**Background**

A young rehabilitation company has clinics waiting for its first machines. Their patients have lost much of their walking after a stroke or a spinal cord injury. Two therapists now move the legs by hand over a treadmill, and they tire before the patient does. The company needs a treadmill gait trainer that drives both legs through a walking pattern while part of the body weight is carried.

**Goals**

- Walk at up to 3.2 km/h.
- Guide each hip from 20° extension to 40° flexion and each knee from straight to 75°.
- Give brief peaks of at least 120 N m at the hip and 80 N m at the knee anywhere in those ranges, for stiff legs.
- Lift a 135 kg patient through 700 mm, from wheelchair to standing.
- Relieve up to 75 kg during walking, while the body rises and falls by 40 mm.
- Bring a patient aboard in a wheelchair up to 650 mm wide; chair and patient weigh up to 160 kg.
- Provide handrails adjustable from 750 to 950 mm above the walking surface, each bearing 500 N.

**Constraints**

- Patients' sizes: hip to knee 370 to 450 mm; knee to just above the ankle 320 to 380 mm; pelvis 320 to 460 mm wide.
- Floor space 3.3 × 2.1 m, including anything that moves aside for boarding; ceiling 2.75 m.
- Mass at most 900 kg.
- Supply 230 V, 2 kW, from an ordinary clinic circuit.
- Eight sessions a day of 45 minutes, indoors.
- Patient and therapist can each stop the machine. One therapist can lower the patient without mains power.
- Electrical safety to IEC 60601-1.
- 30 machines a year. The first must reach clinics soon, and the design will still change after they do.

# The design

**What the patient's weight and legs demand**

A 135 kg patient puts 135 × 9.81 = 1,324 N on the lift. Relief of 75 kg is 736 N, and it must stay steady as the body bobs. At 3.2 km/h, a 1,230 mm stride takes 1.4 s. The knee then swings 32° in an eighth of a stride, about 185°/s on average, and the hip 18°, about 105°/s. The leg drives must therefore be fast as well as strong.

**Getting a wheelchair under the lift**

The chair has to enter from behind, where the leg mechanism also needs its support. I hang the mechanism on a gate that swings 140° about a single column at the right rear. Raising it to the ceiling would need a second hoist. A portal with two columns would be stiffer, but it would obstruct the therapist on both sides. The column stands at 50° to the belt, and an 820 mm boom brings the rope over the middle.

The gate is locked by a 16 mm plunger and sensed by a switch. Before it opens, the legs are folded and hung on straps, the pelvis frame is raised and the rails are lowered, so that everything passes the right rail.

The aluminium ramp is 792 mm wide between its kerbs and 1.4 m long, and slopes at 6.9°. Pushing 160 kg up it takes 1,570 × sin 6.9° = 189 N. That is a job for two people, who must also keep the chair from rolling back. A ramp of 0.92 m would slope at 10.5° and ask 286 N. Half that slope would need about 1.8 m, and the machine would then exceed the floor space. The ramp weighs about 25 kg, so two people should also lift it into place.

**Lift and relief on one rope**

A 6 mm rope runs from a winch over a fixed sheave, under a moving one and out along the boom. The moving sheave pulls on two tension springs with twice the rope force. A counterweight would also work, but it would add up to 75 kg and its inertia would jerk the patient.

Each spring has 7 mm wire, a 45 mm mean diameter and 54 coils: 79,000 × 7⁴ / (8 × 45³ × 54) = 4.8 N/mm. Relief of 75 kg needs 1,472 N at the pair, a stretch of 153 mm. A screw jack shifts their lower plate, giving 206 mm at mid-travel and 166 mm at the bottom of the sheave's ±40 mm travel. A body movement of 40 mm moves the sheave by 20 mm and changes the spring force by about 190 N. A 600 N servo actuator evens that out. For a full lift, the moving plate rests against its upper stop.

The drum's 72 mm rope pitch diameter asks 1,324 × 0.036 = 48 N m of a 60 N m worm gear motor. The worm locks itself, and a hand crank fits into it through the column wall.

**Column and boom**

The load acts 955 mm from the middle of the column, a moment of 1.26 kN m. The flat 170 mm of the two 8 mm side walls alone would see 16 MPa, so stiffness matters more than strength. In the boom, two 8 mm spines, 126 mm high beyond the throat, see 952 N m / 42,300 mm³ = 23 MPa.

**Letting the pelvis rise but not tilt**

The hip drives push back on the pelvis frame, so it must stay level while it follows the body. A vertical slide would do this, but side loads would make it stick. I use a parallelogram with 500 mm links on ball bearings. Between 750 and 980 mm of hip height above the belt, the hips stay within 12 mm of the rope's line.

The link pivots are offset by 106 mm as well as 352 mm in height. This keeps the links at least 313 mm apart over the whole range; without the offset they would close to 249 mm when raised. Both hips at their 244 N m peak then load a link with 488 / 0.313 = 1.6 kN.

A locking gas spring bears the orthosis, which I estimate at 34 kg. A light second rope trims it.

**Driving hips and knees beside the body**

A motor and gearbox on the joint axis would stick out sideways, where the patient's arms and the rails are. A ball screw lying in the plane of the leg keeps the main body of each drive cover to 104 mm. All four actuators use a 150 W brushed motor, a toothed belt and a 12 × 5 screw; only the motor pulley, the belt and one end buffer differ between hip and knee.

- **Hip:** (54/21) × 2π × 80/5 gives a ratio of 258.5. The peak is 1.05 × 258.5 × 0.9 = 244 N m, and the top speed, at lighter load, 162°/s. At 46° flexion the lever shrinks from 80 to 50 mm, leaving 153 N m.
- **Knee:** the ratio is 152, the peak 144 N m and the top speed 276°/s. At −5°, just past straight, the lever is 42 mm and leaves 93 N m.

The hip screw carries up to 3.05 kN. The in-line force cell is rated 5 kN and the needle bearings 6.2 kN. The eyes are rigid, because spherical ones would let the screw turn with its nut.

The thigh cuff sits 138 mm beside the hinge plane. With the shortest thigh it pulls 244 / 0.225 = 1.08 kN. Adding this couple, half the screw force and half the cuff force gives at most 5.3 kN on a hinge bearing rated 7.5 kN, with the hip drive acting alone. Hip and knee peaks together still have to be worked out.

**Fitting different bodies**

Thigh and shank telescope in 10 mm steps, held by sprung pins. Handwheels move each hip arm for pelvis width. Hip arms, leg bars and slides are 7075 aluminium, to keep the moving mass down.

**The belt and its nip**

The belt is 500 mm wide, with 1,160 mm between roller centres. The motor gives 7.5 × 2.5 = 18.8 N m at the roller, or about 450 N of pull. Sliding friction of 0.2 under the full patient takes 265 N. The lip of the rear step leaves about 7 mm at the roller, too little for a finger. The deck bearers are screwed to ledges, so the endless belt can be changed with the column standing.

**Rails that reach past the patient**

With the grip fully out, 500 N acts 956 mm from the post. The 50 × 6 stainless tube sees about 70 MPa at its keyway. The 32 × 4 grip sees 500 × 515 / 2,199 = 117 MPa where it leaves the arm, half of S235's yield.

**Making thirty a year**

At this volume, with changes expected, I avoid hard tooling.

- Base, column, boom, gate and links are laser-cut plate and sawn tube, bent and welded. Bearing seats in the gate and links keep 0.6 mm of stock and are bored after welding, which would otherwise distort them.
- Leg bars, slides and actuator housings are milled or turned. Pockets get corner radii that a cutter can follow.
- Drive shells are sintered PA12 with 2.5 mm walls and screw bosses built in.
- The hood, boom lid and carrier covers are vacuum formed, with 3° draft.
- Cuff rods are bent soft from 42CrMo4, then hardened.

Motors, screws, bearings, gas springs, buckles and all electronics but the two sensor boards are bought.

**Power, stops and cables**

An isolating transformer feeds everything. Four leg motors at 18 A ask for 72 A, while the 48 V supply gives 21 A, so a capacitor buffer covers the peaks. The stop buttons cut all drives. The gate switch cuts only legs and belt, so the lift still works with the gate open. Cables cross the gate along its hinge axis, then follow the lower link to a junction box for each leg.

**Assembly and service**

The base is welded and levelled, then takes the belt cassette, motor and decks. The relief unit is built on the bench and slid into the column. The boom, gate with carrier, and orthosis with finished legs follow; then rails, harness and screen. A screwed panel opens the column for service.

**Check against the brief**

- **Speed:** met by calculation; 3.2 km/h takes about 520 of the belt motor's 1,400 rpm, and the leg drives' 162 and 276°/s exceed the gait's 105 and 185°/s.
- **Joint ranges:** met; hip −25° to 46°, knee −5° to 85°.
- **Peak torque:** met by the drives; 153 and 93 N m at the worst positions. At 120 N m the thigh cuff's 12 mm rod sees 533 N × 164 mm / 170 mm³ = 514 MPa, but at 244 N m 1,045 MPa, above the roughly 900 MPa yield of hardened 42CrMo4. The hip torque must be limited, or the rod thickened.
- **Lift:** 800 mm of travel leaves 720 mm if the jack first eases the springs to within the servo actuator's 600 N and the actuator holds the moving plate at mid-travel until the rope is taut, but only 640 mm from the lower stop, so the control must ensure this; 135 kg is within the winch's rating, and the complete load path needs a proof test.
- **Relief:** 75 kg met by calculation over the sheave's travel; steadiness to be tested.
- **Wheelchair:** the open gate leaves an estimated 760 mm; to be tested. The steep ramp stays open: the buyer must say whether two people are always at hand; if not, it needs a winch. Its strength under 160 kg isn't shown and must be calculated.
- **Handrails:** height met, about 650 to 1,070 mm; 500 N met by calculation for post and grip, with the complete rail to be tested.
- **Patients' sizes:** met by the frame's adjustments: thigh 350 to 470 mm, shank 300 to 400 mm, pelvis 290 to 510 mm. The fit of straps and harness is to be tested.
- **Floor space:** an estimated 3.28 × 1.88 m with the gate open, to be tested; base and ramp make the length 1,883 + 1,390 = 3,273 mm, and screw heads and kerbs add 7 mm. Turned fully forward, the screen would add 0.48 m and miss the length, so a stop screw in its hub ends its turn across the hood, 5° past square.
- **Ceiling:** met, 2.46 m.
- **Mass:** estimated at 875 kg, only 25 kg under the limit; to be weighed. If it is over, the 15 mm floors must be thinned.
- **Supply and daily duty:** to be tested. The 48 V and 24 V supplies, belt and screen can take 1,008 + 144 + 407 + 25 = 1,584 W; the losses on top decide whether 2 kW is enough, and need a sum. The hip's steady torque is 44 N m at best and 28 N m at full flexion, so heavy, stiff legs may heat the motors; their mean load over a stride must be found before release.
- **Stops:** provided for the therapist, on the column and on the hand control. The patient's only button is on the right rail, about 280 mm behind the hips, which misses the need, above all for a weak right arm. It must move to the front of the right grip, and the left grip needs one too. How the buttons are held on the round grips, and how their leads reach both rails and follow the sliding grips, has to be worked out. The model that follows doesn't have this, so please don't release it for building until both grip buttons are drawn in.
- **Lowering without power:** provided, to be tested. It is slow: 500 mm takes 2.2 turns of the drum, and each of these at least 40 turns of the crank.
- **IEC 60601-1:** to be tested.
- **Volume:** suits the chosen processes. How soon the first is ready depends on suppliers' lead times, still to be asked.

The leg drives have no brakes. Without power the harness holds the patient, but the legs must be folded and strapped by hand.

design.py (build123d, millimetres) builds the pieces and their assembly, and ends with product, the parts list, where each made piece names the folder of its shop programs. Part 1 of 7:

FILE: design.py
"""X runs rearward, Y to the patient's right. The patient's left side faces -Y."""

import functools
from collections import defaultdict
from contextlib import contextmanager
from math import acos, atan2, cos, degrees, dist, hypot, pi, radians, sin, sqrt, tan

from build123d import *


SIDES = (-1, 1)
O = (0, 0)


def polar(radius, angle, centre=O):
    return centre[0] + radius * cos(radians(angle)), centre[1] + radius * sin(radians(angle))


def heading(a, b):
    return degrees(atan2(b[1] - a[1], b[0] - a[0]))


def grid(firsts, seconds):
    return [(a, b) for a in firsts for b in seconds]


def both(size):
    return -size, size


# Standard parts
PITCH = {3: 0.5, 4: 0.7, 5: 0.8, 6: 1, 8: 1.25, 10: 1.5, 12: 1.75, 16: 2}
CLEAR = {3: 3.4, 4: 4.5, 5: 5.5, 6: 6.6, 8: 9, 10: 11, 12: 13.5}  # ISO 273 medium
CAP_HEAD = {3: 5.5, 4: 7, 5: 8.5, 6: 10, 8: 13, 10: 16, 12: 18}  # ISO 4762
BUTTON_HEAD = {3: 5.7, 4: 7.6, 5: 9.5, 6: 10.5, 8: 14}  # ISO 7380
SUNK_HEAD = 2.24  # ISO 10642, times the thread
HEX_KEY = {3: 2, 4: 2.5, 5: 3, 6: 4, 8: 5, 10: 8, 12: 10}
SCREW_NORM = {"Cap": "ISO4762", "Button": "ISO7380", "Sunk": "ISO10642", "Set": "ISO4026"}
BEARINGS = {4201: (12, 32, 14), 4202: (15, 35, 14), 6004: (20, 42, 12), 6204: (20, 47, 14), 7003: (17, 35, 10)}
DOUBLE_ROW = {4201: (6.2, 38, 14), 4202: (7.5, 50, 20)}  # static rating in kN, and grams of the two rings
LEAD_IN, PRESS, SHIM_T, RIM_GAP = 0.5, 0.07, 1, 0.3
SEAT_FIT, BORING_STOCK = 0.02, 0.6  # N7 for pressed outer rings
EDGE_BREAK = 0.3  # on cut edges that a hand can meet

STEEL, SHAFT_STEEL, ALLOY_STEEL, STAINLESS = "mild steel S235", "steel C45", "alloy steel 42CrMo4", "stainless steel 304"
ALU, HARD_ALU, SHEET_ALU = "aluminium 6061-T6", "aluminium 7075-T6", "aluminium 5052-H32"
WHITE, GREY, BLACK = "#ecece6 paint", "#a3a5ad paint", "#1c1c1e paint"
BLACK_PLASTIC, CLOTH, ZINC = "black plastic", "black fabric", "zinc steel"

# Column: its frame has X away from the belt, from the service panel, and Y across
ROPE_X, COLUMN_ANGLE, BOOM_REACH = 30, 50, 820
COLUMN_W, COLUMN_D, COLUMN_R, COLUMN_T = 330, 270, 100, 8
COLUMN_AT = polar(BOOM_REACH, COLUMN_ANGLE, (ROPE_X, 0))
COLUMN_BOLTS = [*grid([25], both(55)), *grid([100, 165], both(132)), *grid([235], both(55))]
CABLE_WELL, CABLE_WELL_D = (45, 0), 60

# Base
DECK_Z, DECK_T, DECK_IN, DECK_OUT, SKIRT_Z = 180, 3, 254, 375, 25
FRONT_X, REAR_X, CORNER_R = -1035, 845, 50
FRAME_Z = DECK_Z - DECK_T
BEAM_W, BEAM_H, BEAM_Y, BEAM_X = 80, 120, 328, (-1000, 836)
BEAM_IN, FLOOR_Z, FLOOR_T, TABLE_T = BEAM_Y - BEAM_W / 2, FRAME_Z - BEAM_H, 15, 20
PORT_X, PORT_Z, PORT_D = (-895, 585, 625), 112, 30
DECK_SCREWS, GUIDE_SCREWS, GUIDE_T = grid([-800, -600], [0]), [(490, -20), (490, 20), (780, 0)], 5  # from the middle of the beam
SKIRT_PAD_X, PAN_X, VENT = (-820, -530, -400, 60), (-660, 420), 8
SKIRT_SCREW_Z = 100
FRONT_FEET, REAR_FEET = grid([-690], both(215)), [(420, -470), (790, -410), (330, 500), (690, 790)]
HOOD_H, HOOD_WALL, HOOD_EDGE, HOOD_REAR, HOOD_LIP, HOOD_BROW = 95, 4.2, 10, -478, -570, -690
HOOD_BLOCKS, HOOD_SCREW_Z = (-130, 260), 140
FAIRING_X, FAIRING_Y, CONDUIT_AT = -875, -228, (-985, -196)
POST_X, POST_Y, SLEEVE_D = 700, 455, 88.9
POD = [(165, -DECK_OUT), (310, -535, 60), (790, -550, 70), (REAR_X, -DECK_OUT)]
STEP_X, STEP_LIP_X, STEP_T, MAT_T, STEP_SCREWS = 588, 574, 4, 3, grid([610, 810], both(274))
RAMP_L, RAMP_W, RAMP_T, RAMP_KERB, RAMP_SLOPE = 1400, 800, 4, 32, 6.9
RAMP_PINS = grid([875], both(150))
INLET_X, INLET_AT = 822, (600, 105)
TRANSFORMER_AT, EARTH_STUDS, LUG_SHEET, LUG_REACH = (720, 0), grid([607, 643, 679], [170]), 1, 19
STEP_EARTH = (700, 120)

# Treadmill
BELT_W, BELT_T, ROLLER_D, ROLLER_Z, ROLLER_X = 500, 2, 80, 134, (-620, 540)
ROLLER_WALL, ROLLER_HUB_L, AXLE_BOLT_Y, AXLE_D, AXLE_HALF = 4, 21, 280, 19.98, BEAM_IN - 0.5
CROWN, CROWN_L, BELT_FLANGE = 0.8, 125, (0.5, 2)
BOARD_T, FACING_T, BOARD_X, BOARD_W, CUSHION_T = 21, 1, (-565, 485), 564, 4
BOARD_Z = ROLLER_Z + ROLLER_D / 2
BEARER_X, BEARER_H, BOARD_SCREW_Y = (-450, -30, 390), 40, 266
BEARER_Z = BOARD_Z - FACING_T - BOARD_T - CUSHION_T
BELT_MOTOR_X, BELT_MOTOR_Y, DRIVE_PULLEY_D = -810, 205, 32
RIBS, RIB_PITCH, RIB_ANGLE, RIB_MOUTH, RIB_ROOT, RIB_H = 8, 2.34, 40, 2.04, 0.4, 1.8  # ISO 9982, PJ
DRIVE_BELT_Y, FLYWHEEL_Y, MOTOR_FOOT = 261.5, BELT_MOTOR_Y + 3, 90
TENSION_AT, TENSION_L = (120, FLOOR_Z + 13), 35
BELT_MOTOR_BOLTS = grid([BELT_MOTOR_X - 72, BELT_MOTOR_X + 72], [10, 160])
INVERTER, INVERTER_AT = (110, 170, 130), (-820, -167)
INVERTER_SCREWS = grid(both(62), both(40))

# Screen
SCREEN_POST, SCREEN_POST_D, SCREEN_HUB_Z, SCREEN_HUB_H = (-960, -296), 70, 1292, 92
SCREEN_ARM_L, SCREEN_ARM_ANGLE, SCREEN_ARM_Z = 300, 94.5, 58
SCREEN_W, SCREEN_H, SCREEN_T, SCREEN_Z, BRACKET_T = 505, 340, 24, 324, 6
SCREEN_GROOVE_R, SCREEN_GROOVE_Z, SCREEN_SWING, SCREEN_BORE, SCREEN_BORE_L = 28, -30, (21, 95), 62.6, 75
SCREEN_STOPS, SCREEN_BRAKE_TURN = ("-X", "+Y"), 13  # they keep the screen from turning forward, off the floor space
VESA = grid([SCREEN_ARM_L - 50, SCREEN_ARM_L + 50], [SCREEN_Z - 50, SCREEN_Z + 50])  # VESA 100
FAIRING_SCREWS = grid(both(40), [0])
COLLAR_SCREW_Z, SPOT_FACE_D, SPOT_FACE_DEPTH = 9, 7, 3.5

# Handrails: heights are from the underside of the hub
SLEEVE_Z, SLEEVE_WALL, COLLAR_H, COLLAR_SPIGOT, RAIL_POST_D = 710, 5, 25, 95, 50
HUB_Z, RAIL_STROKE = {-1: 1103, 1: 1134}, 420
HUB_H, HUB_SEAT, HUB_R, HUB_NOSE, HUB_EDGE, RAIL_POST_L = 112, 60, 36, 48, 4, 560
RAIL_TICK_STEP, TICK_L, TICK_DEPTH = 20, 6, 0.3
ARM_L, ARM_W, ARM_T, ARM_TOP, ARM_TIP, ARM_SEAM = 441, 56, 3, 103, 70, 83
GRIP_D, GRIP_Z, GRIP_REACH, GRIP_TAIL, GRIP_RISE, GRIP_BEND = 32, 75, 865, 180, 225, 50
GRIP_WALL, GRIP_GUIDE_L, GRIP_SLIDER_L, GRIP_KNOB_X = 4, 30, 24, -310
PATIENT_STOP_X = -395
SLEEVE_BORE, SLEEVE_BORE_L, GAS_SPIGOT_L, GAS_GROOVE_Z = 79.5, COLLAR_SPIGOT + 5, 18, 10
KEY_W, KEY_H, KEY_Z, KEYWAY_R = 11, 18, (-80, -20), 20.7

# Column and boom
COLUMN_TOP, BAND_TOP, FLANGE_T = 2115, 2180, 20
JAMB_W, PANEL_W, PANEL_T = 32, 304, 2
PANEL_SCREW_Z, PANEL_HOLE_D = (230, 610, 1080, 1610, 2070), 7  # ISO 273 coarse, for the long rows
BAND_SCREWS = grid([120], [COLUMN_TOP + FLANGE_T / 2])
BOOM_Z, BOOM_TOP, BOOM_T, BOOM_FLOOR_T, LID_H, LID_WALL = 2295, 2432, 3, 5, 28, 4
LID_GAP = 2  # the lid seats on the ties, and its rim stays clear of the welded walls
THROAT_R = BOOM_Z - BAND_TOP
NOSE_FRONT, NOSE_END = -105, -150  # from the rope, along the belt and across it
SPINE_T, SPINE_GAP, SPINE_TOP, TIE_X, STAND_T = 8, 20, 2426, (195, -300, -720), 12
HATCH = (-620, -150, -115, 115)
HATCH_SCREWS = grid([-635, -385, -135], both(130))
OUTLET_SLOT, OUTLET_SLOT_W = grid([0], both(45)), 40
OUTLET_H, OUTLET_SCREWS = 58, [(-70, -110), (-70, 70), (35, -100), (35, 85)]
WING = [(-830, -COLUMN_W / 2), (-545, -460, 25), (-130, -COLUMN_W / 2)]
WING_Z, WING_H, BALANCE_DROP = 2272, 100, (-544, -306)
WING_EYES = [BALANCE_DROP, polar(58, -COLUMN_ANGLE, BALANCE_DROP)]
HOOK_AT, REMOTE_AT, STOP_AT, REMOTE_PORT = (28, 1760), (60, 1150), (110, 1330), (90, 250)
COLUMN_PORT, COLUMN_EARTH, MAGNET = (100, 800), (62, 82), (25, 3)
CONSOLE, CONSOLE_AT, CONSOLE_PLATE_T = (250, 330, 36), (175, 1570), 4
CONSOLE_SCREWS, CONSOLE_PORT = grid([-55, -20], both(178)), (-35, 0)
CONSOLE_VESA = grid(both(50), both(50))  # VESA 100
CRANK_R, CRANK_D, CRANK_SHANK, CRANK_CLIPS, CRANK_OFF = 100, 10, 90, grid([105], [770, 805]), 15
FAIRLEAD_D, FAIRLEAD_BORE = 24, 12

# Lift and weight relief
ROPE_D, ROPE_U, SHEAVE_PITCH, SHEAVE_W, SHEAVE_FLARE = 6, 100, 72, 17, 45
SHEAVE_R = SHEAVE_PITCH / 2
RELIEF_U = ROPE_U + SHEAVE_R  # rope pull, springs, guide rods, jack and compensator all act in this plane
FORK_AXLE, FORK_W, FORK_L, FORK_PLAY = 62, 30, 80, 0.2
BOOM_SHEAVES = grid([RELIEF_U, SHEAVE_R - BOOM_REACH], [SPINE_TOP - FORK_AXLE])
SHEAVE_BRIDGE_SCREWS = grid(both(30), both((SPINE_GAP + SPINE_T) / 2))
FIXED_SHEAVE, SHEAVE_BRACKET_H, BALANCE_SHEAVE_Z = (-SHEAVE_R, 1750), 40, 2322
BACK_U, BACK_T, BACK_W, BACK_SCREWS = 190, 10, 240, grid(both(105), [580, 1600, 1950])
SHELF_T, SHELF_Z, GUIDE_RODS, GUIDE_ROD_D, STOP_SLEEVE_SCREWS = 10, (730, 1509), grid([RELIEF_U], both(102)), 16, (1100, 1300)
YOKE_T, YOKE_Z, YOKE_BUSH, YOKE_END, YOKE_MIDDLE = 25, (870, 1440), (-9, 29), 18, 25
RELIEF_STROKE, PRELOAD_RISE, RELIEF_AT, SPRING_AT = 40, 35, (RELIEF_U, 0), grid([RELIEF_U], both(57))
RELIEF_SPRING = {"wire": 7, "outer": 52, "active_coils": 54, "free_length": 446}
ANCHOR_EYE, SENSOR_H = 12, 30
WINCH_AT, WINCH_U, WORM_AT, WORM_END, WORM_RATIO = (-2 * SHEAVE_R, 300), 122, (152, 344), 122, 40
DRUM_L, DRUM_KEYWAY = 72, {"w": 6, "to": 11.8}  # DIN 6885
DRUM_CORE, DRUM_RIM, DRUM_FLANGE_T, DRUM_GAP = SHEAVE_PITCH - ROPE_D, 100, 4, 2
DRUM_TURNS, ROPE_CLAMP_Z, ROPE_CLAMP_FACES, ROPE_CLAMP_H, ROPE_GROOVE = 7, 61.5, ("-X", "+Y"), 10, 8.5
KEEPER_D, KEEPER_L = 38, 49
KEEPER_AT = polar(DRUM_CORE / 2 + ROPE_D + 1 + KEEPER_D / 2, 0, WINCH_AT)
WINCH_SCREWS = grid([WINCH_AT[0] - 34, WINCH_AT[0] + 34], [WINCH_AT[1] - 35, WINCH_AT[1] + 35])
JACK_SCREWS = grid([RELIEF_U - 22, RELIEF_U + 22], both(22))
COMPENSATOR_Z, COMPENSATOR_SCREWS = (1130, 1220, 1370), grid([0], [1245, 1345])
BALANCE_AT, BALANCE_ROD, BALANCE_Z, BALANCE_SLIDER_H = (45, 128), (78, 128), 1420, 30
BALANCE_SPRING = {"wire": 2.5, "outer": 30, "active_coils": 270, "free_length": 730}
TRAY_U, TRAY_T, TRAY_V, TRAY_Z, TRAY_POSTS = 62, 2, (-122, 94), (590, 2075), [*grid([-92, 70], [1665, 2045]), (0, 1000), (70, 610)]
SUPPLY_48, SUPPLY_24, CONTROLLER, SAFETY_RELAY, AMPLIFIER = (127, 295, 41), (82, 99, 30), (120, 150, 44), (45, 99, 45), (76, 115, 24)
CONTACTOR, DRIVE_BUFFER, DISTRIBUTOR, FUSE_BLOCK, TRUNK_SOCKET = (76, 115, 45), (160, 200, 45), (90, 80, 45), (70, 76, 24), (30, 60, 20)
TRAY_UNITS = [(SUPPLY_48, (-12, 1910)), (CONTROLLER, (-12, 1630)), (SUPPLY_24, (-66, 1450)), (SAFETY_RELAY, (8, 1450)), (SAFETY_RELAY, (60, 1450))]
TRAY_UNITS += [(AMPLIFIER, at) for at in [(-58, 1280), (34, 1280), (-58, 1110)]] + [(CONTACTOR, (40, 1100)), (DRIVE_BUFFER, (-22, 740))]
TRAY_UNITS += [(DISTRIBUTOR, (-62, 935)), (FUSE_BLOCK, (44, 935))]
# Leads between the units, from (unit, place on its strip) to the same: 24 V, CAN and stop circuits, then power with its sheath's diameter
TRAY_LINKS = [((2, 15), (1, -15)), ((1, 35), (4, -5)), ((1, 22), (3, -14)), ((3, 14), (4, -14)), ((4, 15), (8, 28))]
TRAY_LINKS += [((1, 5), (5, 5)), ((5, 12), (6, 0)), ((6, 20), (7, 20))]
TRAY_FEEDS = [((10, 20), (0, -30), 8), ((10, 5), (2, -10), 7), ((0, 30), (9, -10), 9), ((9, 10), (3, -5), 9), ((9, 42), (8, -25), 14)]
TRAY_FEEDS += [((3, 5), (11, 8), 9), ((11, -7), (5, 24), 7), ((11, 22), (6, 28), 7), ((11, -22), (7, 0), 7)]

# Spreader bar and harness: heights from the floor, about the rope
SPREADER_Z, SPREADER_L, SPREADER_W, PADDING_T = 2130, 450, 40, 6
EYE_BOLT_TOP, EYE_BOLT_WIRE, EYE_SEAM = 39, 9, (58, 98)  # from the top of the bar
HANGER_Y, HANGER_X, HANGER_Z, LUG_Z, KARABINER_L, KARABINER_D = 178, 72, 1975, 2090, 78, 8
VEST_X, VEST_R, VEST_Z, VEST_T, STRAP_W, STRAP_T = (-205, 140), (85, 55), (1270, 1410), 4, 30, 2
LAP_GAP = 0.1  # between two plies of cloth
STRAP_FOOT, LIFT_RANGE = {-1: -115, 1: 80}, (-30, 770)
VEST_GAP, CINCH_W, CINCH_Z, CINCH_GAP, ADJUSTER_Z = 84, 40, (1310, 1375), 36, 1435
LEG_LOOP_W, LEG_LOOP_Y, GROIN_X, GROIN_Z, GROIN_PAD_T = 50, 70, (-85, 50), 1010, 8

# Gate: the hinge is given in the column's frame
GATE_HINGE, GATE_Z, GATE_H, GATE_W, GATE_SWING = (150, -232), (585, 1110), 110, 50, 140
GATE_AT = polar(GATE_HINGE[1], COLUMN_ANGLE + 90, polar(GATE_HINGE[0], COLUMN_ANGLE, COLUMN_AT))
LUG_T, KNUCKLE_L, GATE_WALL = 12, 45, 4
LATCH_R, DRAG_R, SECTOR_R, LOCK_R, LOCK_D, LOCK_STROKE = 70, 97, 112, 125, 16, 16
DRAG_L, DRAG_PORT_D = 38, 18
LATCH_SCREW, SLOT_OVERRUN, GATE_BUFFER, GATE_BUFFER_X = 12, 1, (40, 80, 6), 106
STILE_X, STILE_Y, STILE_T = 1152, 72, 10
GATE_END = (STILE_X, STILE_Y + STILE_T)
GATE_ANGLE, GATE_L = heading(GATE_AT, GATE_END), dist(GATE_AT, GATE_END)
STILE_BOLTS = grid([1162], [730, 850, 1070, 1255])
LATCH_SWITCH_SCREWS = grid([52, 72], [-38])

# Carrier and parallelogram
CARRIER_X, CARRIER_Z, CARRIER_Y, COVER_WALL = (950, 1200), (550, 1375), 70, 4.2
CARRIER_GAP, PLATE_T, CARRIER_POST_X, COVER_NECK = 60, 6, 1162, 4.5
CARRIER_FACE = CARRIER_GAP / 2 + PLATE_T
DIMPLE_D, DIMPLE_DEPTH, DIMPLE_EDGE, COVER_EDGE, COVER_ROUND = 24, 5, 8, 16, (1122, 1200, 220)
COVER_SCREWS = [(985, 1330), (1098, 1330), (901, 906), (1098, 940), (985, 585), (1098, 585)]
HANDLE_SCREWS, CARRIER_BAND_SCREWS = grid([1050], [1112, 1212]), grid([0], [650, 1300])
LEG_AMPLIFIERS = grid([1000, 1082], [622, 742])
CARRIER_PORT, CARRIER_LINKS = (1090, 865), [((3, -26), (1, 26)), ((3, 26), (2, 26)), ((2, -26), (0, 26))]
GAIT_FUSES_AT, TRUNK_SOCKETS = (1086, 840), grid([980, 1020], [690])
TRUNK_D = 13
LINK_L, LINK_H, LINK_T, LINK_CRANK, LINK_TAIL, LINK_EYE = 500, 50, 4, (75, 68), 95, 56
LINK_ANGLE, LINK_RANGE = 10, (-15, 45)
LOWER_PIVOT, PIVOT_STEP = (925, 906), (106, 352)
REAR_PIVOTS = [LOWER_PIVOT, (LOWER_PIVOT[0] + PIVOT_STEP[0], LOWER_PIVOT[1] + PIVOT_STEP[1])]
BUFFER_D, BUFFER_R, HUB_SPIGOT, LOOP_X = 20, 75, 47, -85
STRUT_ANCHOR, STRUT_PIN_D, STRUT_SPACER_L, STRUT_ROD_D = (1105, 1165), 12, 17.8, 14

# Pelvis frame: its origin lies on the hip axis, in the middle
FRONT_PIVOTS = [(407, -97), (407 + PIVOT_STEP[0], -97 + PIVOT_STEP[1])]
HOLDER_GAP = 36
HOLDER_FACE = HOLDER_GAP / 2 + PLATE_T
CROSS_X, CROSS_T, CROSS_Z = 390, 10, (5, 205)
SLIDE_X, SLIDE_Z, SLIDE_D, SLIDE_BUSH, WIDTH_SCREW_Z = 362, (35, 178), 20, (-52, 18), 140
PELVIS_WIDTH, PELVIS_RANGE, LEG_OFFSET = 340, (290, 510), 80
LEG_Y, SUPPORT_T = PELVIS_WIDTH / 2 + LEG_OFFSET, 12
SUPPORT_Y = [width / 2 + LEG_OFFSET + end + side * SUPPORT_T / 2 for side, width, end in zip(SIDES, PELVIS_RANGE, SLIDE_BUSH)]
CROSS_Y, SUPPORT_SCREW_Z = SUPPORT_Y[1] + SUPPORT_T / 2, (15, 90, 195)
SPINE_SCREWS, CROSS_SCREWS = grid([412], [-30, 85, 204]), grid([0], [125, 190])
UPRIGHT_X, UPRIGHT_Z, UPRIGHT_SCREWS = (378, 402), (215, 528), grid([390], [226, 258])
ROPE_PINS, ROPE_GUIDE_AT, BALANCE_ROPE_Y = [(416, 263), (474, 263), (495, 85)], (390, 355), 15.5
BOX_AT, BOX, BOX_WALL = (465, 148), (116, 93, 58), 4
BOX_SCREWS, PCB, PCB_SCREWS, PCB_SPACER = grid(both(52), both(40.5)), (84, 66, 1.6), grid(both(37), both(28)), 5
PCB_PLUGS = (-28, 2, 26)
BOX_GLANDS = grid(PCB_PLUGS[:2], [0])
BACK_PAD_Z, BACK_PAD_RANGE, BACK_PAD_X, BACK_PAD_REACH = 445, (340, 490), 186, (-40, 30)
BACK_PAD, PAD_EDGE, PAD_ROD_D, PAD_SLEEVE_L = (130, 246, 28), 10, 18, 142
PAD_BOSS_T, PAD_BOSS_SCREWS = 5, [polar(16, 45 + 90 * k) for k in range(4)]
CUSHION, CUSHION_X, CUSHION_Z, CUSHION_SCREWS = (230, 170, 70), 240, 110, grid([0], [35, 65])
PELVIS_STRAP_W, PELVIS_STRAP_Y, PELVIS_STRAP_Z, PELVIS_BUCKLE_X, BUCKLE_BAR_Y, BUCKLE_BAR_D = 50, 158, CUSHION_Z + 35, -148, 17, 6
STRAP_ANCHOR_Y, STRAP_BAR_T, STRAP_BAR_SCREWS = 85, 3, grid([0], both(14))
PARKING_AT, PARKING_SCREWS = (215, 45), grid(both(24), [0])

# Legs: each link's origin lies on its hinge, with Z up along the link; flexion is positive
HIP_ANGLE, KNEE_ANGLE = {-1: 16, 1: -13}, {-1: 8, 1: 19}
HIP_RANGE, KNEE_RANGE = (-25, 46), (-5, 85)
THIGH_L, THIGH_RANGE, SHANK_L, SHANK_RANGE, INDEX_STEP = 390, (350, 470), 310, (300, 400), 10
LEG_HALF, HUB_HALF, BAR_HALF, CHEEK_T, EYE_R, HINGE_R, CLEVIS = 16, 15, 8, 16, 10, 23, 12.2
HINGE_BEARING, CHEEK_SCREW_SEAT, PIN_HEAD_H, PIN_FLAT, HINGE_WASHER_T = 4202, 4.5, 3.5, 6.5, 2
HINGE_HALF = LEG_HALF + BEARINGS[HINGE_BEARING][2]
THIGH_FRONT, SHANK_FRONT = -22, -20
KNEE_STOP_X, KNEE_STOP_Z, KNEE_STOP_HEAD = -35, 57, 5.5
KNEE_STOPS = grid(both(12), [KNEE_STOP_Z])
THIGH_BAR_W, THIGH_BAR_L, SHANK_BAR_W, SHANK_BAR_Z, SLIDE_PLAY, LID_T = 30, 315, 24, (-330, -55), 0.1, 4
THIGH_Z, THIGH_PLUNGER, THIGH_KEY = (30, 245), (0, 222), (9, 238)
SHANK_Z, SHANK_PLUNGER, SHANK_KEY = (-215, -35), (0, -188), (7.5, -207)
THIGH_LID_SCREWS, SHANK_LID_SCREWS = grid(both(12), [58, 150, 195, 232]), grid(both(11.5), [-60, -105, -165, -199])
KNEE_CHEEK_SCREWS, HIP_CHEEK_SCREWS = grid([0], [46, 70, 94]), [(94, 96), (112, 97)]
HIP_DOWELS = [(72, 96), (132, 98)]  # they take the actuator's thrust
SENSOR_SCREWS, BRIDGE_T, BRIDGE_ARCH = grid(both(6), [27]), 6.5, 2.5

# Actuators, along Z from the rear eye, with the motor toward +X
HIP_EYE, HIP_ANCHOR = polar(80, 75), (292, 0)
KNEE_EYE, KNEE_ANCHOR = polar(65, 140), (-64, 272)
SCREW_D, SCREW_LEAD, SCREW_L = 12, 5, 132
ROD_END_L, ROD_END_D, ROD_END_W, BOLT_SHOULDER, CELL_Z = 32, 24, 11.6, 16, (-44, -24)
CYLINDER_Z, HEAD_Z, HEAD_D, MOTOR_PLATE_T = 20, (104, 134), 52, 6
THRUST_PILOT, THRUST_NIP = 1.5, 0.4  # the outer rings centre the motor plate, which clamps them and stays clear of the cylinder
THRUST_TOP = HEAD_Z[1] + THRUST_PILOT
THRUST_FLOOR = THRUST_TOP - 2 * BEARINGS[7003][2]
HEAD_SCREWS = [polar(21.75, 45 + 90 * k) for k in range(4)]
PULLEY_Z, TOOTH_PITCH, NUT_TEETH, MOTOR_TEETH = (141, 155), 3, 54, {"hip": 21, "knee": 29}
MOTOR_X, MOTOR_SLOT = {"hip": 49.2, "knee": 48.8}, (47, 50.5)  # the motor slides in slots to tension its belt
MOTOR_SCREWS = [polar(17, 45 + 90 * k) for k in range(4)]
TOOTH_L, TOOTH_SINK, PULLEY_SCREW_Z, PULLEY_RIM = 9.5, 0.25, 142.9, 1.5
NUT_NOSE, STOP_BORE, NUT_BUFFER, CELL_BUFFER = 8, SCREW_D + 0.2, (17, 4), (18, 3)
NUT_END = PULLEY_Z[1] + SHIM_T - NUT_NOSE
BUFFER_RECESS = (20, NUT_END - 3, NUT_END)
MOTOR_TORQUE, MOTOR_PEAK, MOTOR_RPM, EFFICIENCY = 0.19, 1.05, 7000, 0.9

# Drive shells: side outlines, anticlockwise
SHELL_HALF, SHELL_EDGE, SHELL_WALL, SHELL_SCREW_Y = 52, 24, 2.5, 9
HIP_SHELL = [(-38, -42, 40), (62, -42, 90), (108, -18, 32), (150, -68, 55), (268, -68, 80), (328, 0, 80), (328, 134, 36), (140, 132, 500), (-38, 104, 32)]
KNEE_SHELL = [(-112, 310, 62), (-162, 150, 260), (-105, -70, 75), (28, -62, 65), (46, 170, 200), (-10, 300, 50)]
HIP_ARM_TOP, HIP_SHELL_SCREWS = 110, (87, 230)
BLISTERS = [(-20, 8, 40), (-2, 125, 32)]
HIP_PORT, KNEE_PORT, KNEE_LEAD_D, KNEE_RECESS_X, KNEE_DIMPLE = (24, 62), (32, 262), 10, -20, (-12, 0)
LEG_PLUGS, LEG_PLUG_D, LEG_PLUG_L, PLUG_SLEEVE_L = grid([270], both(15)), 14, 56, 26
HIP_ARM_SOLE, SOCKET_Z, SOCKET_T, SOCKET_SCREWS = -11, -36, 3, grid([324], both(9))
KNEE_TOP, KNEE_SHELL_SCREWS, KNEE_TIE = 284, {"+Z": -38, "+X": 172}, (-108, 10)

# Cuffs: height on the link, centre ahead of it, diameter and width
CUFFS = {"thigh": (125, 10, 160, 100), "calf": (-135, 15, 130, 75), "ankle": (-SHANK_L, 0, 100, 60)}
CUFF_Y, CUFF_T, BOW_T, CUFF_FLAT = 138, 5, 4, 8
BOW_OPENING = 45  # drawn at their narrowest, the bows open by so much
ROD_D, ROD_BEND, ROD_REACH, ROD_FRONT = 12, 20, 205, {"thigh": -20, "shank": -135}
CLAMP, CLAMP_ROD, CLAMP_WELL, CLAMP_SCREWS = (32, 38, 24), 10, 10.5, grid([0], both(12))
ROD_KEY, ROD_KEY_R, CLAMP_KEYWAY = 4, 3.5, {"w": 4, "to": 7.6}  # DIN 6885
BOW_STUD = (1, 0)

# Foot lifters
LIFTER_X, LIFTER_Z, LIFTER_T, LIFTER_STRAPS = -165, -52, 8, (CUFF_Y - 47, CUFF_Y + 47)
LIFTER_HALF, LIFTER_FOOT, LIFTER_ARM_T = 10, 18, 10
LIFTER_BAR_SCREWS = grid([0], both(11))
LIFTER_SCREWS, LIFTER_KNOB, LIFTER_PIN = grid([0], [-115, -153]), (-92, -88), (-62, -88)
FOOT_SPRING_Z, FOOT_SPRING_L, RING_WIRE, LIFTER_STRAP_W, SLING_Z, LIFTER_BUCKLE_Z = -300, 115, 4, 25, -480, -112

# ---------------------------------------------------------------- Outlines

AXES = {"X": Vector(1, 0, 0), "Y": Vector(0, 1, 0), "Z": Vector(0, 0, 1)}
PLANES = {"X": Plane.YZ, "Y": Plane.XZ, "Z": Plane.XY}


def face_of(axis, side):
    return ("+" if side > 0 else "-") + axis


def normal(face):
    return AXES[face[1]] * (1 if face[0] == "+" else -1)


def spot(axis, level, at):
    """The point at a level along an axis; at is (y, z), (x, z) or (x, y)."""
    place = list(at)
    place.insert("XYZ".index(axis), level)
    return Vector(*place)


def on(face, level, at=O, turn=0):
    """A place on the face that looks toward "+X", "-Y" and so on, with Z out of that face."""
    return Plane(spot(face[1], level, at), PLANES[face[1]].x_dir, normal(face)).location * Rot(0, 0, turn)


def track(corners, closed=True):
    """Edges through corners (a, b) or (a, b, size): a radius, or a chamfer if it is negative."""
    points, runs = [Vector(*c[:2]) for c in corners], []
    for k, (corner, p) in enumerate(zip(corners, points)):
        size = corner[2] if len(corner) > 2 else 0
        if not size:
            runs.append([p])
            continue
        u, v = (points[k - 1] - p).normalized(), (points[(k + 1) % len(points)] - p).normalized()
        half = radians(u.get_angle(v)) / 2
        reach = size / tan(half) if size > 0 else -size
        crown = [p + (u + v).normalized() * (size / sin(half) - size)] if size > 0 else []
        runs.append([p + u * reach, *crown, p + v * reach])
    edges = []
    for run, following in zip(runs, runs[1:] + [runs[0] if closed else runs[-1]]):
        if len(run) > 1:
            edges.append(Edge.make_three_point_arc(*run) if len(run) == 3 else Edge.make_line(*run))
        if (following[0] - run[-1]).length > 1e-6:
            edges.append(Edge.make_line(run[-1], following[0]))
    return edges


def outline(*corners):
    return Face(Wire(track(corners)))


def corners_of(a0, a1, b0, b1, r=0):
    return [(a0, b0, r), (a1, b0, r), (a1, b1, r), (a0, b1, r)]


def rect(a0, a1, b0, b1, r=0):
    return outline(*corners_of(a0, a1, b0, b1, r))


def oblong(w, h, r=0, at=O):
    return rect(at[0] - w / 2, at[0] + w / 2, at[1] - h / 2, at[1] + h / 2, r)


def disc(d, at=O):
    return Face(Wire.make_circle(d / 2, Plane((*at, 0))))


def hexagon(flats):
    return outline(*(polar(flats / sqrt(3), 60 * k) for k in range(6)))


def wrapped(*circles):
    """What a band encloses that is laid anticlockwise round circles (a, b, radius)."""
    leaves = []
    for p, q in zip(circles, circles[1:] + circles[:1]):
        step = p[2] - q[2]
        leaves.append(heading(p, q) - degrees(atan2(sqrt(dist(p[:2], q[:2]) ** 2 - step**2), step)))
    edges = []
    for k, (p, q) in enumerate(zip(circles, circles[1:] + circles[:1])):
        middle = leaves[k - 1] + (leaves[k] - leaves[k - 1]) % 360 / 2
        edges.append(Edge.make_three_point_arc(*(polar(p[2], a, p) for a in (leaves[k - 1], middle, leaves[k]))))
        edges.append(Edge.make_line(polar(p[2], leaves[k], p), polar(q[2], leaves[k], q)))
    return Face(Wire(edges))


def slot(a, b, width):
    return wrapped((*a, width / 2), (*b, width / 2))


def inset(corners, by, closed=True):
    """The corners of the parallel track on the left: inside, if the track runs anticlockwise."""
    moved, last = [], len(corners) - 1
    for k, corner in enumerate(corners):
        before, after = heading(corners[k - 1], corner), heading(corner, corners[(k + 1) % len(corners)])
        if not closed and k in (0, last):
            before = after = after if k == 0 else before
        bend = (after - before + 180) % 360 - 180
        radius = corner[2] - (by if bend > 0 else -by) if len(corner) > 2 and corner[2] else 0
        moved.append((*polar(by / cos(radians(bend / 2)), before + bend / 2 + 90, corner), max(radius, 0)))
    return moved


# ---------------------------------------------------------------- Features

PIECES, MAKERS = {}, {}
FEATURES = defaultdict(lambda: {"holes": [], "threads": [], "pockets": [], "grooves": []})  # what each piece's programs are written from
IN_WORK = []


def features():
    return FEATURES[IN_WORK[-1]]


def piece(name=None, **words):
    """Enters a make_ function in the list of pieces, under its own name."""

    def enter(function):
        title = name or function.__name__[5:].replace("_", " ").capitalize()

        @functools.cache
        @functools.wraps(function)
        def make():
            IN_WORK.append(title)
            shape = function()
            IN_WORK.pop()
            return shape

        make.title, PIECES[title] = title, words
        if "bought" not in words:
            words["folder"] = title.lower().replace(" ", "_")
        return MAKERS.setdefault(title, make)

    return enter


def made(material, finish, **words):
    return piece(material=material, finish=finish, **words)


def bought(unit, finish, grams, **words):
    return piece(bought=unit, finish=finish, grams=grams, **words)


def pad(axis, start, end, *outlines, mode=Mode.ADD):
    """Sketches the outlines across an axis and extrudes them from start to end."""
    plane = PLANES[axis]
    with BuildSketch(Plane(spot(axis, min(start, end), O), plane.x_dir, plane.z_dir)) as sketch:
        for shape in outlines:
            add(shape if shape.normal_at().Z > 0 else -shape)
    return extrude(sketch.sketch, abs(end - start), dir=AXES[axis], mode=mode)


def pocket(axis, start, end, *outlines):
    features()["pockets"].append((axis, start, end, outlines))
    pad(axis, start, end, *outlines, mode=Mode.SUBTRACT)


def turned(*corners):
    """Revolves corners (diameter, z) or (diameter, z, size) about Z."""
    features()["profile"] = profile = outline(*((c[0] / 2, *c[1:]) for c in corners))
    with BuildSketch(Plane.XZ) as sketch:
        add(profile)
    revolve(sketch.sketch, Axis.Z)


def vee_grooves(rim, levels, mouth, angle, flat=0, radius=0):
    """Grooves round Z in the diameter rim, with a flat or a round root."""
    slope = tan(radians(angle / 2))
    features()["grooves"] += [dict(rim=rim, z=z, mouth=mouth, angle=angle, flat=flat, radius=radius) for z in levels]
    root = [(rim / 2 - (mouth - flat) / 2 / slope, z, radius) for z in (both(flat / 2) if flat else [0])]
    with BuildSketch(Plane.XZ) as sketch:
        with Locations(*grid([0], levels)):
            add(outline((rim / 2 + 1, mouth / 2 + slope), *root[::-1], (rim / 2 + 1, -mouth / 2 - slope)))
    revolve(sketch.sketch, Axis.Z, mode=Mode.SUBTRACT)


def ring(outside, bore, start, end, edge=0):
    turned((bore, start, -edge), (outside, start, -edge), (outside, end, -edge), (bore, end, -edge))


def stock(axis, start, end, at=O, **section):
    """A sawn length of bar (d; w, h) or, with a wall, of tube."""
    wall, r = section.get("wall"), section.get("r", 0)
    features()["stock"] = axis, start, end, at, section
    for less, mode in [(0, Mode.ADD)] + [(wall, Mode.SUBTRACT)] * bool(wall):
        if "d" in section:
            shape = disc(section["d"] - 2 * less, at)
        else:
            shape = oblong(section["w"] - 2 * less, section["h"] - 2 * less, max(r - less, 0), at)
        pad(axis, start, end, shape, mode=mode)


def folded(axis, start, end, thickness, *corners):
    """Sheet that is bent along the corners, with its thickness on their left."""
    features()["fold"] = axis, thickness, corners
    pad(axis, start, end, outline(*corners, *inset(corners, thickness, closed=False)[::-1]))


def break_edges(thickness):
    """Chamfers the cut edges of a sheet on both its faces; they are dressed by hand before coating."""
    sheet = features().setdefault("blank", BuildPart._get_context().part)
    features()["edge break"] = EDGE_BREAK
    across = {edge for edge in sheet.edges().filter_by(GeomType.LINE) if abs(edge.length - thickness) < 1e-3}
    cut_faces = [face for face in sheet.faces() if across.intersection(face.edges())]
    chamfer([edge for face in cut_faces for edge in face.edges() if edge not in across], EDGE_BREAK)


def webbing_loop(axis, start, end, gap, bottom, top, lap):
    """A strap that is laid round two bars; its ends overlap between the two heights of lap."""
    r = gap / 2 + STRAP_T
    over = r + STRAP_T + LAP_GAP
    folded(axis, start, end, STRAP_T, (r, lap[0]), (r, top + r, r), (-r, top + r, r), (-r, bottom - r, r), (over, bottom - r, r), (over, lap[1]))


def wire_ring(plane, half, bottom, top, corner, d):
    section = Pos(plane.from_local_coords((half, (bottom + top) / 2))) * disc(d)
    sweep(section, plane * rect(-half, half, bottom, top, corner).outer_wire())


def tub(corners, depth, edge, less=0, draft=3, rim=RIM_GAP, roof=None):
    """The drafted body of a formed cover, up from its rim; with less, the room inside its wall.

    The corners may be a function of the height; roof is a solid that is cut off the top."""
    plans = {z: corners(z) if callable(corners) else corners for z in (rim - 2 * less, depth - less)}
    wires = [Pos(0, 0, z) * Wire(track(inset(plan, less + z * tan(radians(draft))))) for z, plan in plans.items()]
    body = Solid.make_loft(wires, ruled=True)
    if roof is None:
        return body.fillet(edge - less, body.edges().group_by(Axis.Z)[-1])
    body = (body - roof).solid()
    top = [line for face in body.faces() if face.normal_at().Z > 0.5 for line in face.edges()]
    return body.fillet(edge - less, [line for line in top if top.count(line) == 1])


def formed(outside, room):
    features()["tool"] = room
    add(outside)
    add(room, mode=Mode.SUBTRACT)


def thread(start, end, d, pitch=None, male=True):
    """Lists a thread between two points, or between two heights on Z."""
    ends = [list(p) if isinstance(p, Vector) else [0, 0, p] for p in (start, end)]
    features()["threads"].append({"male": male, "d": d, "pitch": pitch or PITCH[d], "from": ends[0], "to": ends[1]})


def sink(face, level, spots, steps, **hole):
    """Cuts a stepped hole, given as (diameter, depth) from its mouth, at each spot of a face."""
    features().setdefault("blank", BuildPart._get_context().part)
    section = Plane.XZ * outline(O, *((d / 2, -z) for d, z in steps))
    cutter = Solid.revolve(section, 360, Axis.Z)
    add([on(face, level, at) * cutter for at in spots], mode=Mode.SUBTRACT)
    features()["holes"] += [dict(hole, at=spot(face[1], level, at), face=face) for at in spots]


def drill(face, level, spots, d, depth, blind=False, ream=False):
    steps = [(d, 0), (d, depth), (0, depth + 0.3 * d * blind)]
    sink(face, level, spots, steps, d=d, depth=depth, blind=blind, ream=ream)


def bored_seat(face, level, number):
    """A bearing seat that is bored to size after welding."""
    seat, width = pressed_seat(number)
    sink(face, level, [O], [(seat, 0), (seat, width), (0, width)], d=seat, depth=width, bored=True)


def clearance(face, level, spots, size, depth, counterbore=0, countersink=False):
    d, mouth, hole = CLEAR[size], [(CLEAR[size], 0)], {}
    if counterbore:
        wide = CAP_HEAD[size] + 1
        mouth, hole = [(wide, 0), (wide, counterbore), (d, counterbore)], {"counterbore": (wide, counterbore)}
    if countersink:
        wide = SUNK_HEAD * size
        mouth, hole = [(wide, 0), (d, (wide - d) / 2)], {"countersink": wide}
    sink(face, level, spots, [*mouth, (d, depth), (0, depth)], d=d, depth=depth, blind=False, **hole)


def tap(face, level, spots, size, depth, blind=False, pitch=None):
    pitch = pitch or PITCH[size]
    core, drilled = size - pitch, depth + 3 * pitch * blind
    floor = [(core, depth), (core, drilled), (0, drilled + 0.3 * core)] if blind else [(0, depth)]
    sink(face, level, spots, [(size, 0), (size, depth), *floor], d=core, depth=drilled, blind=blind, tap=(size, pitch, depth))
    for at in spots:
        mouth = spot(face[1], level, at)
        thread(mouth, mouth - normal(face) * depth, size, pitch, male=False)


# ---------------------------------------------------------------- Standard parts


def make_screw(kind, d, length):
    tip, key = [(0, -length), (d, -length, -min(0.12 * d, 0.6))], HEX_KEY[d]
    if kind == "Cap":
        top, head = d, [(d, 0), (CAP_HEAD[d], 0), (CAP_HEAD[d], d, -0.1 * d)]
    elif kind == "Button":
        top, wide = 0.55 * d, BUTTON_HEAD[d]
        head = [(d, 0), (wide, 0), (wide, 0.15 * top), (0.9 * wide, 0.4 * top), (0.45 * wide, top)]
    elif kind == "Sunk":
        top, head = 0, [(d, (1 - SUNK_HEAD) * d / 2), (SUNK_HEAD * d, 0)]
    else:
        top, head, key = 0, [(d, 0)], d / 2
    with BuildPart() as p:
        turned(*tip, *head, (0, top))
        pocket("Z", top - 0.4 * d, top, hexagon(key))
    return p.part


def screw(kind, d, length):
    size, finish = f"M{d}x{length}", {"finish": ZINC} if kind in ("Button", "Sunk") else {}
    return piece(f"{kind} screw {size}", bought=f"{SCREW_NORM[kind]} {size}", **finish)(lambda: make_screw(kind, d, length))


def make_bearing_ring(number, which):
    bore, outside, width = BEARINGS[number]
    race = bore + 0.32 * (outside - bore)
    with BuildPart() as p:
        ring(*((race, bore) if which == "inner" else (outside, race + 0.6)), 0, width)
    return p.part


def pressed_seat(number):
    """Bore and depth of the seat that an outer ring is pressed into."""
    _, outside, width = BEARINGS[number]
    return outside - SEAT_FIT, width


def bearing_ring(number, which):
    words = {"bought": f"BEARING {number}"}
    if number > 7000:
        words = {"bought": f"sealed angular contact ball bearing {number} AC, matched for pairs", "finish": "steel", "grams": 18}
    if number in DOUBLE_ROW:
        rating, *grams = DOUBLE_ROW[number]
        words = {"bought": f"sealed double-row ball bearing {number}, static rating {rating} kN", "finish": "steel", "grams": grams[which == "inner"]}
    return piece(f"Bearing {number} {which} ring", **words)(lambda: make_bearing_ring(number, which))


def make_clamp_lever(d, length):
    reach = min(9 * d, 78)
    with BuildPart() as p:
        turned((0, -length), (d, -length, -0.6), (d, 0), (2.2 * d, 0), (2.8 * d, 4 * d, 2), (0, 4 * d))
        arm = outline((0, 2.2 * d), (3 * d, 2.6 * d, 20), (reach, 4.6 * d, 2), (reach, 5.6 * d, 2), (3 * d, 3.9 * d, 20), (0, 3.9 * d))
        pad("Y", *both(0.7 * d), arm)
        thread(0, -length, d)
    return p.part


def clamp_lever(d, length):
    size = f"M{d}x{length}"
    entry = piece(f"Clamp lever {size}", bought=f"adjustable clamp lever screw {size}", finish=BLACK, material="steel", grams=6 * d)
    return entry(lambda: make_clamp_lever(d, length))


def hex_nut(d, flats, height, insert=0):
    with BuildPart() as p:
        pad("Z", 0, height, hexagon(flats))
        if insert:
            pad("Z", height, height + insert, disc(0.9 * flats))
        pocket("Z", 0, height + insert, disc(d))
    return p.part


@piece(bought="ISO7040 M12")
def make_hinge_nut():
    return hex_nut(12, 18, 10.8, 3.6)


@piece(bought="ISO7040 M16")
def make_pivot_nut():
    return hex_nut(16, 24, 14.8, 4.8)


@bought("shim washer DIN 988 20 x 26 x 1", "steel", 2)
def make_pivot_shim():
    """Picked at fitting, in steps of 0.1, to fill the welded fork."""
    with BuildPart() as p:
        ring(26, 20.1, 0, SHIM_T)
    return p.part


@piece(bought="ISO7040 M10")
def make_eye_bolt_nut():
    return hex_nut(10, 16, 8.4, 3)


@piece(bought="ISO4035 M8")
def make_rod_end_nut():
    return hex_nut(8, 13, 4)


@bought("clamping washer DIN 6340 8.4", "blackened steel", 11)
def make_clamp_washer():
    with BuildPart() as p:
        ring(23, 8.4, 0, 4, LEAD_IN)
    return p.part


def star_knob(d, length, wide):
    with BuildPart() as p:
        turned((0, -length), (d, -length, -0.6), (d, 0), (2 * d, 0), (2 * d, 8), (wide, 11), (wide, 20, 3), (0, 20))
        pocket("Z", 0, 20, *(disc(wide / 3, polar(0.56 * wide, 60 * k)) for k in range(6)))
        thread(0, -length, d)
    return p.part


@bought("star knob 28, screw M6x25", BLACK_PLASTIC, 18, material="steel")
def make_lifter_knob():
    return star_knob(6, 25, 28)


@bought("star knob 50, screw M8x35", BLACK_PLASTIC, 45, material="steel")
def make_grip_knob():
    return star_knob(8, 35, 50)


def unit_holes(size):
    return [(0, side * (size[1] / 2 - 15)) for side in SIDES]


def unit_case(size):
    """The case of an electrical unit, with cooling slots and a terminal strip at the -Y end."""
    w, length, h = size
    pad("Z", 0, h, oblong(w, length, 2))
    pocket("Z", h / 2, h, rect(*both(w / 2), -length / 2, 12 - length / 2))
    pad("Z", h / 2, h - 4, rect(*both(w / 2 - 6), -length / 2, 10 - length / 2))
    pocket("Z", h - 1.5, h, *(oblong(w - 16, 3, at=(0, k * length / 10)) for k in range(-2, 5)))


def boxed_unit(size):
    with BuildPart() as p:
        unit_case(size)
        tap("-Z", 0, unit_holes(size), 4, 8)
    return p.part


# ---------------------------------------------------------------- Base


def by_column(u, v):
    """A point of the column's frame, in the plan of the base."""
    return polar(v, COLUMN_ANGLE + 90, polar(u, COLUMN_ANGLE, COLUMN_AT))


def right_edge():
    """The right edge of the base, from the rear round the column to the hood."""
    back, side, slant = COLUMN_D + 3, COLUMN_W / 2 + 3, radians(COLUMN_ANGLE)
    rear_v = (COLUMN_AT[0] + back * cos(slant) - INLET_X) / sin(slant)
    front_u = (DECK_OUT - COLUMN_AT[1] - side * cos(slant)) / sin(slant)
    round_column = [(*by_column(back, rear_v), COLUMN_R), (*by_column(back, side), COLUMN_R), (*by_column(front_u, side), 4)]
    return [(REAR_X, DECK_IN + 38), (REAR_X, 400, 7), (INLET_X, 450, 4), *round_column, (HOOD_REAR, DECK_OUT)]


def foot_holes(level, spots):
    tap("+Z", level, spots, 16, FLOOR_T)


def over_beams(spots, sides=SIDES):
    return [(x, side * (BEAM_Y + y)) for x, y in spots for side in sides]


@made(STEEL, WHITE)
def make_side_beam():
    with BuildPart() as p:
        stock("X", *BEAM_X, w=BEAM_W, h=BEAM_H, wall=6, r=12)
        tap("+Z", BEAM_H / 2, DECK_SCREWS + GUIDE_SCREWS, 6, 6)
        for side in SIDES:
            drill(face_of("Y", side), side * BEAM_W / 2, grid(PORT_X, [PORT_Z - FLOOR_Z - BEAM_H / 2]), PORT_D, 6)
    return p.part


@made(STEEL, WHITE)
def make_front_beam():
    with BuildPart() as p:
        stock("X", *both(BEAM_IN), w=BEAM_W, h=BEAM_H, wall=6, r=12)
    return p.part


@made(STEEL, WHITE)
def make_deck_bearer():
    with BuildPart() as p:
        stock("X", *both(BEAM_IN - 2), w=60, h=BEARER_H, wall=4, r=8)
        drill("+Z", BEARER_H / 2, grid(both(BOARD_SCREW_Y), [0]), 7, BEARER_H)
    return p.part


@made(STEEL, WHITE)
def make_bearer_ledge():
    """The bearers are screwed down on these, so that the endless belt can go round them."""
    with BuildPart() as p:
        pad("Z", -FLOOR_T, 0, rect(*both(35), BELT_W / 2 + 6, BEAM_IN))
        tap("+Z", 0, [(0, BOARD_SCREW_Y)], 6, FLOOR_T)
    return p.part


@made(STEEL, WHITE)
def make_skirt_pad():
    """Joins a skirt to a side beam."""
    with BuildPart() as p:
        pad("Y", BEAM_Y + BEAM_W / 2, DECK_OUT - DECK_T, rect(*both(20), FLOOR_Z + 14, FRAME_Z - 14, 2))
        tap("+Y", DECK_OUT - DECK_T, [(0, SKIRT_SCREW_Z)], 5, DECK_OUT - DECK_T - BEAM_Y - BEAM_W / 2)
    return p.part

@made(STEEL, WHITE)
def make_motor_floor():
    front, half = FRONT_X + DECK_T + VENT, DECK_OUT - DECK_T - VENT
    with BuildPart() as p:
        pad("Z", -FLOOR_T, 0, outline((front, -half, 62), (PAN_X[0], -half, 10), (PAN_X[0], half, 10), (front, half, 42)))
        foot_holes(0, FRONT_FEET)
        break_edges(FLOOR_T)
        tap("+Z", 0, BELT_MOTOR_BOLTS, 8, FLOOR_T)
        tap("+Z", 0, [(INVERTER_AT[0] + x, INVERTER_AT[1] + y) for x, y in INVERTER_SCREWS], 4, 9, blind=True)
    return p.part


@made(STEEL, WHITE)
def make_tension_lug():
    """Its screw pushes the motor along the slots of its foot, and tightens the ribbed belt."""
    with BuildPart() as p:
        pad("X", 0, FLOOR_T, oblong(40, 2 * (TENSION_AT[1] - FLOOR_Z), at=TENSION_AT))
        tap("+X", FLOOR_T, [TENSION_AT], 8, FLOOR_T)
    return p.part


@made(STEEL, WHITE)
def make_belly_pan():
    """Keeps hands from the belts and the flywheel, and lets air in."""
    front, rear, half = PAN_X[0] + 2, PAN_X[1] - 2, BEAM_IN + 22
    with BuildPart() as p:
        pad("Z", -PANEL_T, 0, outline((front, -half, 3), (rear, -half, 30), (rear, half, 30), (front, half, 3)))
        pocket("Z", -PANEL_T, 0, *(slot((x, y), (x + 120, y), VENT) for x, y in grid([-560, 200], range(-200, 201, 40))))
        break_edges(PANEL_T)
    return p.part


def under_column():
    edge = inset(right_edge(), 8, closed=False)
    return [(edge[2][0], BEAM_Y + BEAM_W / 2), *edge[3:5], (edge[5][0] + 1, BEAM_Y + BEAM_W / 2)]


def under_pod():
    edge = inset(POD, 8, closed=False)
    return [(edge[0][0], -BEAM_Y - BEAM_W / 2), *edge[1:3], (BEAM_X[1], -BEAM_Y - BEAM_W / 2)]


@made(STEEL, WHITE)
def make_rear_floor():
    lip = [(BEAM_X[1], -200, 10), (895, -200, 10), (895, 200, 10), (BEAM_X[1], 200, 10), (BEAM_X[1], BEAM_Y)]
    with BuildPart() as p:
        pad("Z", -FLOOR_T, 0, outline(*under_pod(), *lip, *under_column(), (PAN_X[1], BEAM_IN + 26, 30), (PAN_X[1], -BEAM_IN - 26, 30)))
        break_edges(FLOOR_T)
        foot_holes(0, REAR_FEET)
        tap("+Z", 0, grid([POST_X], both(POST_Y)), 10, FLOOR_T)
        tap("+Z", 0, [TRANSFORMER_AT, *RAMP_PINS], 8, FLOOR_T)
        tap("+Z", 0, STEP_SCREWS + EARTH_STUDS, 6, FLOOR_T)
    return p.part


def sleeve_hole(side, shift=0):
    """With a shift of half the play, the sleeve is welded against one side of it."""
    return disc(SLEEVE_D + 1, (POST_X + shift, side * POST_Y))


@made(STEEL, WHITE)
def make_column_table():
    with BuildPart() as p:
        pad("Z", -TABLE_T, 0, outline(*under_column()))
        pocket("Z", -TABLE_T, 0, sleeve_hole(1, 0.5), disc(CABLE_WELL_D, by_column(*CABLE_WELL)))
        tap("+Z", 0, [by_column(*at) for at in COLUMN_BOLTS], 12, TABLE_T)
    return p.part


@made(STEEL, WHITE)
def make_post_table():
    with BuildPart() as p:
        pad("Z", -TABLE_T, 0, outline(*under_pod()))
        pocket("Z", -TABLE_T, 0, sleeve_hole(-1, 0.5))
    return p.part


@made(STEEL, WHITE)
def make_table_prop():
    with BuildPart() as p:
        stock("Z", 0, BEAM_H - TABLE_T, w=60, h=60, wall=6, r=12)
    return p.part


@bought("levelling foot M16x50, rubber pad 70", "black rubber", 210, material="steel")
def make_levelling_foot():
    with BuildPart() as p:
        turned((0, 0), (70, 0, 2), (70, 10, 3), (24, 18), (16, 18), (16, 68, -1), (0, 68))
        pad("Z", 18, 28, hexagon(24))
        thread(28, 68, 16)
    return p.part


@made(STEEL, WHITE)
def make_side_deck():
    with BuildPart() as p:
        pad("Z", *both(DECK_T / 2), rect(FAIRING_X, REAR_X, DECK_IN, DECK_OUT, 2))
        break_edges(DECK_T)
        clearance("+Z", DECK_T / 2, over_beams(DECK_SCREWS + GUIDE_SCREWS, [1]), 6, DECK_T)
    return p.part


@made(STEEL, WHITE)
def make_post_deck():
    with BuildPart() as p:
        pad("Z", -DECK_T, 0, outline(*POD))
        pocket("Z", -DECK_T, 0, sleeve_hole(-1), rect(0, REAR_X, -DECK_OUT - 1.5, 0))
        break_edges(DECK_T)
    return p.part


@made(STEEL, WHITE)
def make_column_deck():
    """Parted from the side deck, so that the belt comes out with the column standing."""
    edge = right_edge()
    with BuildPart() as p:
        pad("Z", -DECK_T, 0, outline((REAR_X, DECK_OUT), *edge[1:-2], edge[-2][:2]))
        pocket("Z", -DECK_T, 0, sleeve_hole(1), disc(CABLE_WELL_D, by_column(*CABLE_WELL)), rect(0, REAR_X, 0, DECK_OUT + 0.6))
        break_edges(DECK_T)
        clearance("+Z", 0, [by_column(*at) for at in COLUMN_BOLTS], 12, DECK_T)
    return p.part


@made(STEEL, WHITE)
def make_left_skirt():
    with BuildPart() as p:
        folded("Z", SKIRT_Z, FRAME_Z, DECK_T, (FAIRING_X, -DECK_OUT), (*POD[0], 4), *POD[1:3], (*POD[3], 7), (REAR_X, -DECK_IN - 38))
        break_edges(DECK_T)
        clearance("-Y", -DECK_OUT, [(SKIRT_PAD_X[-1], SKIRT_SCREW_Z)], 5, DECK_T)
    return p.part


@made(STEEL, WHITE)
def make_right_skirt():
    with BuildPart() as p:
        folded("Z", SKIRT_Z, FRAME_Z, DECK_T, *right_edge())
        pocket("X", INLET_X - DECK_T, INLET_X, oblong(66, 36, 2, INLET_AT))
        break_edges(DECK_T)
        tap("+X", INLET_X, [(INLET_AT[0] + y, INLET_AT[1]) for y in both(41)], 3, DECK_T)
    return p.part


@made(STEEL, WHITE)
def make_front_skirt():
    with BuildPart() as p:
        folded("Z", SKIRT_Z, FRAME_Z, DECK_T, (HOOD_REAR, DECK_OUT), (FRONT_X, DECK_OUT, CORNER_R), (FRONT_X, FAIRING_Y))
        break_edges(DECK_T)
        clearance("-X", FRONT_X, grid(HOOD_BLOCKS, [HOOD_SCREW_Z]), 5, DECK_T)
    return p.part


def wheel_guide(side):
    """Covers the edge of the belt and the gap beside the step."""
    corners = [(465, 372, 3), (465, 275, 20), (550, 218, 80), (685, 198, 150), (REAR_X, 215, 15), (REAR_X, 372, 3)]
    with BuildPart() as p:
        pad("Z", 0, GUIDE_T, outline(*((x, side * y, r) for x, y, r in corners)))
        break_edges(GUIDE_T)
        clearance("+Z", GUIDE_T, over_beams(GUIDE_SCREWS, [side]), 6, GUIDE_T, countersink=True)
    return p.part


@made(STEEL, WHITE)
def make_left_wheel_guide():
    return wheel_guide(-1)


@made(STEEL, WHITE)
def make_right_wheel_guide():
    return wheel_guide(1)


def hood_body(less):
    run = (HOOD_LIP - HOOD_BROW) / HOOD_H

    def plan(z):
        lip = HOOD_LIP - run * z - less * (hypot(run, 1) - 1)
        wing = [(HOOD_REAR, DECK_OUT, 45), (HOOD_REAR, DECK_IN, 20), (lip, DECK_IN, 14)]
        notch = [(FRONT_X, FAIRING_Y, 20), (FAIRING_X, FAIRING_Y, 45), (FAIRING_X, -DECK_OUT, 20)]
        return [*notch, *((x, -y, r) for x, y, r in wing), *wing[::-1], (FRONT_X, DECK_OUT, CORNER_R)]

    return tub(plan, HOOD_H, HOOD_EDGE, less)


@made("ABS V0", "#ecece6 plastic")
def make_hood():
    with BuildPart() as p:
        formed(hood_body(0), hood_body(HOOD_WALL))
        drill("+Z", HOOD_H, [CONDUIT_AT], 20, HOOD_WALL)
    return p.part


@made("ABS V0", "#ecece6 plastic")
def make_hood_block():
    """Bonded under the hood and screwed to the skirt."""
    top = DECK_Z + HOOD_H - HOOD_WALL - HOOD_SCREW_Z
    with BuildPart() as p:
        pad("Y", *both(6), outline((0, -12), (25, -12), (25, top - 45, 8), (70, top - 12), (70, top), (14, top), (14, 40), (0, 25)))
        tap("-X", 0, [O], 5, 15, blind=True)
    return p.part
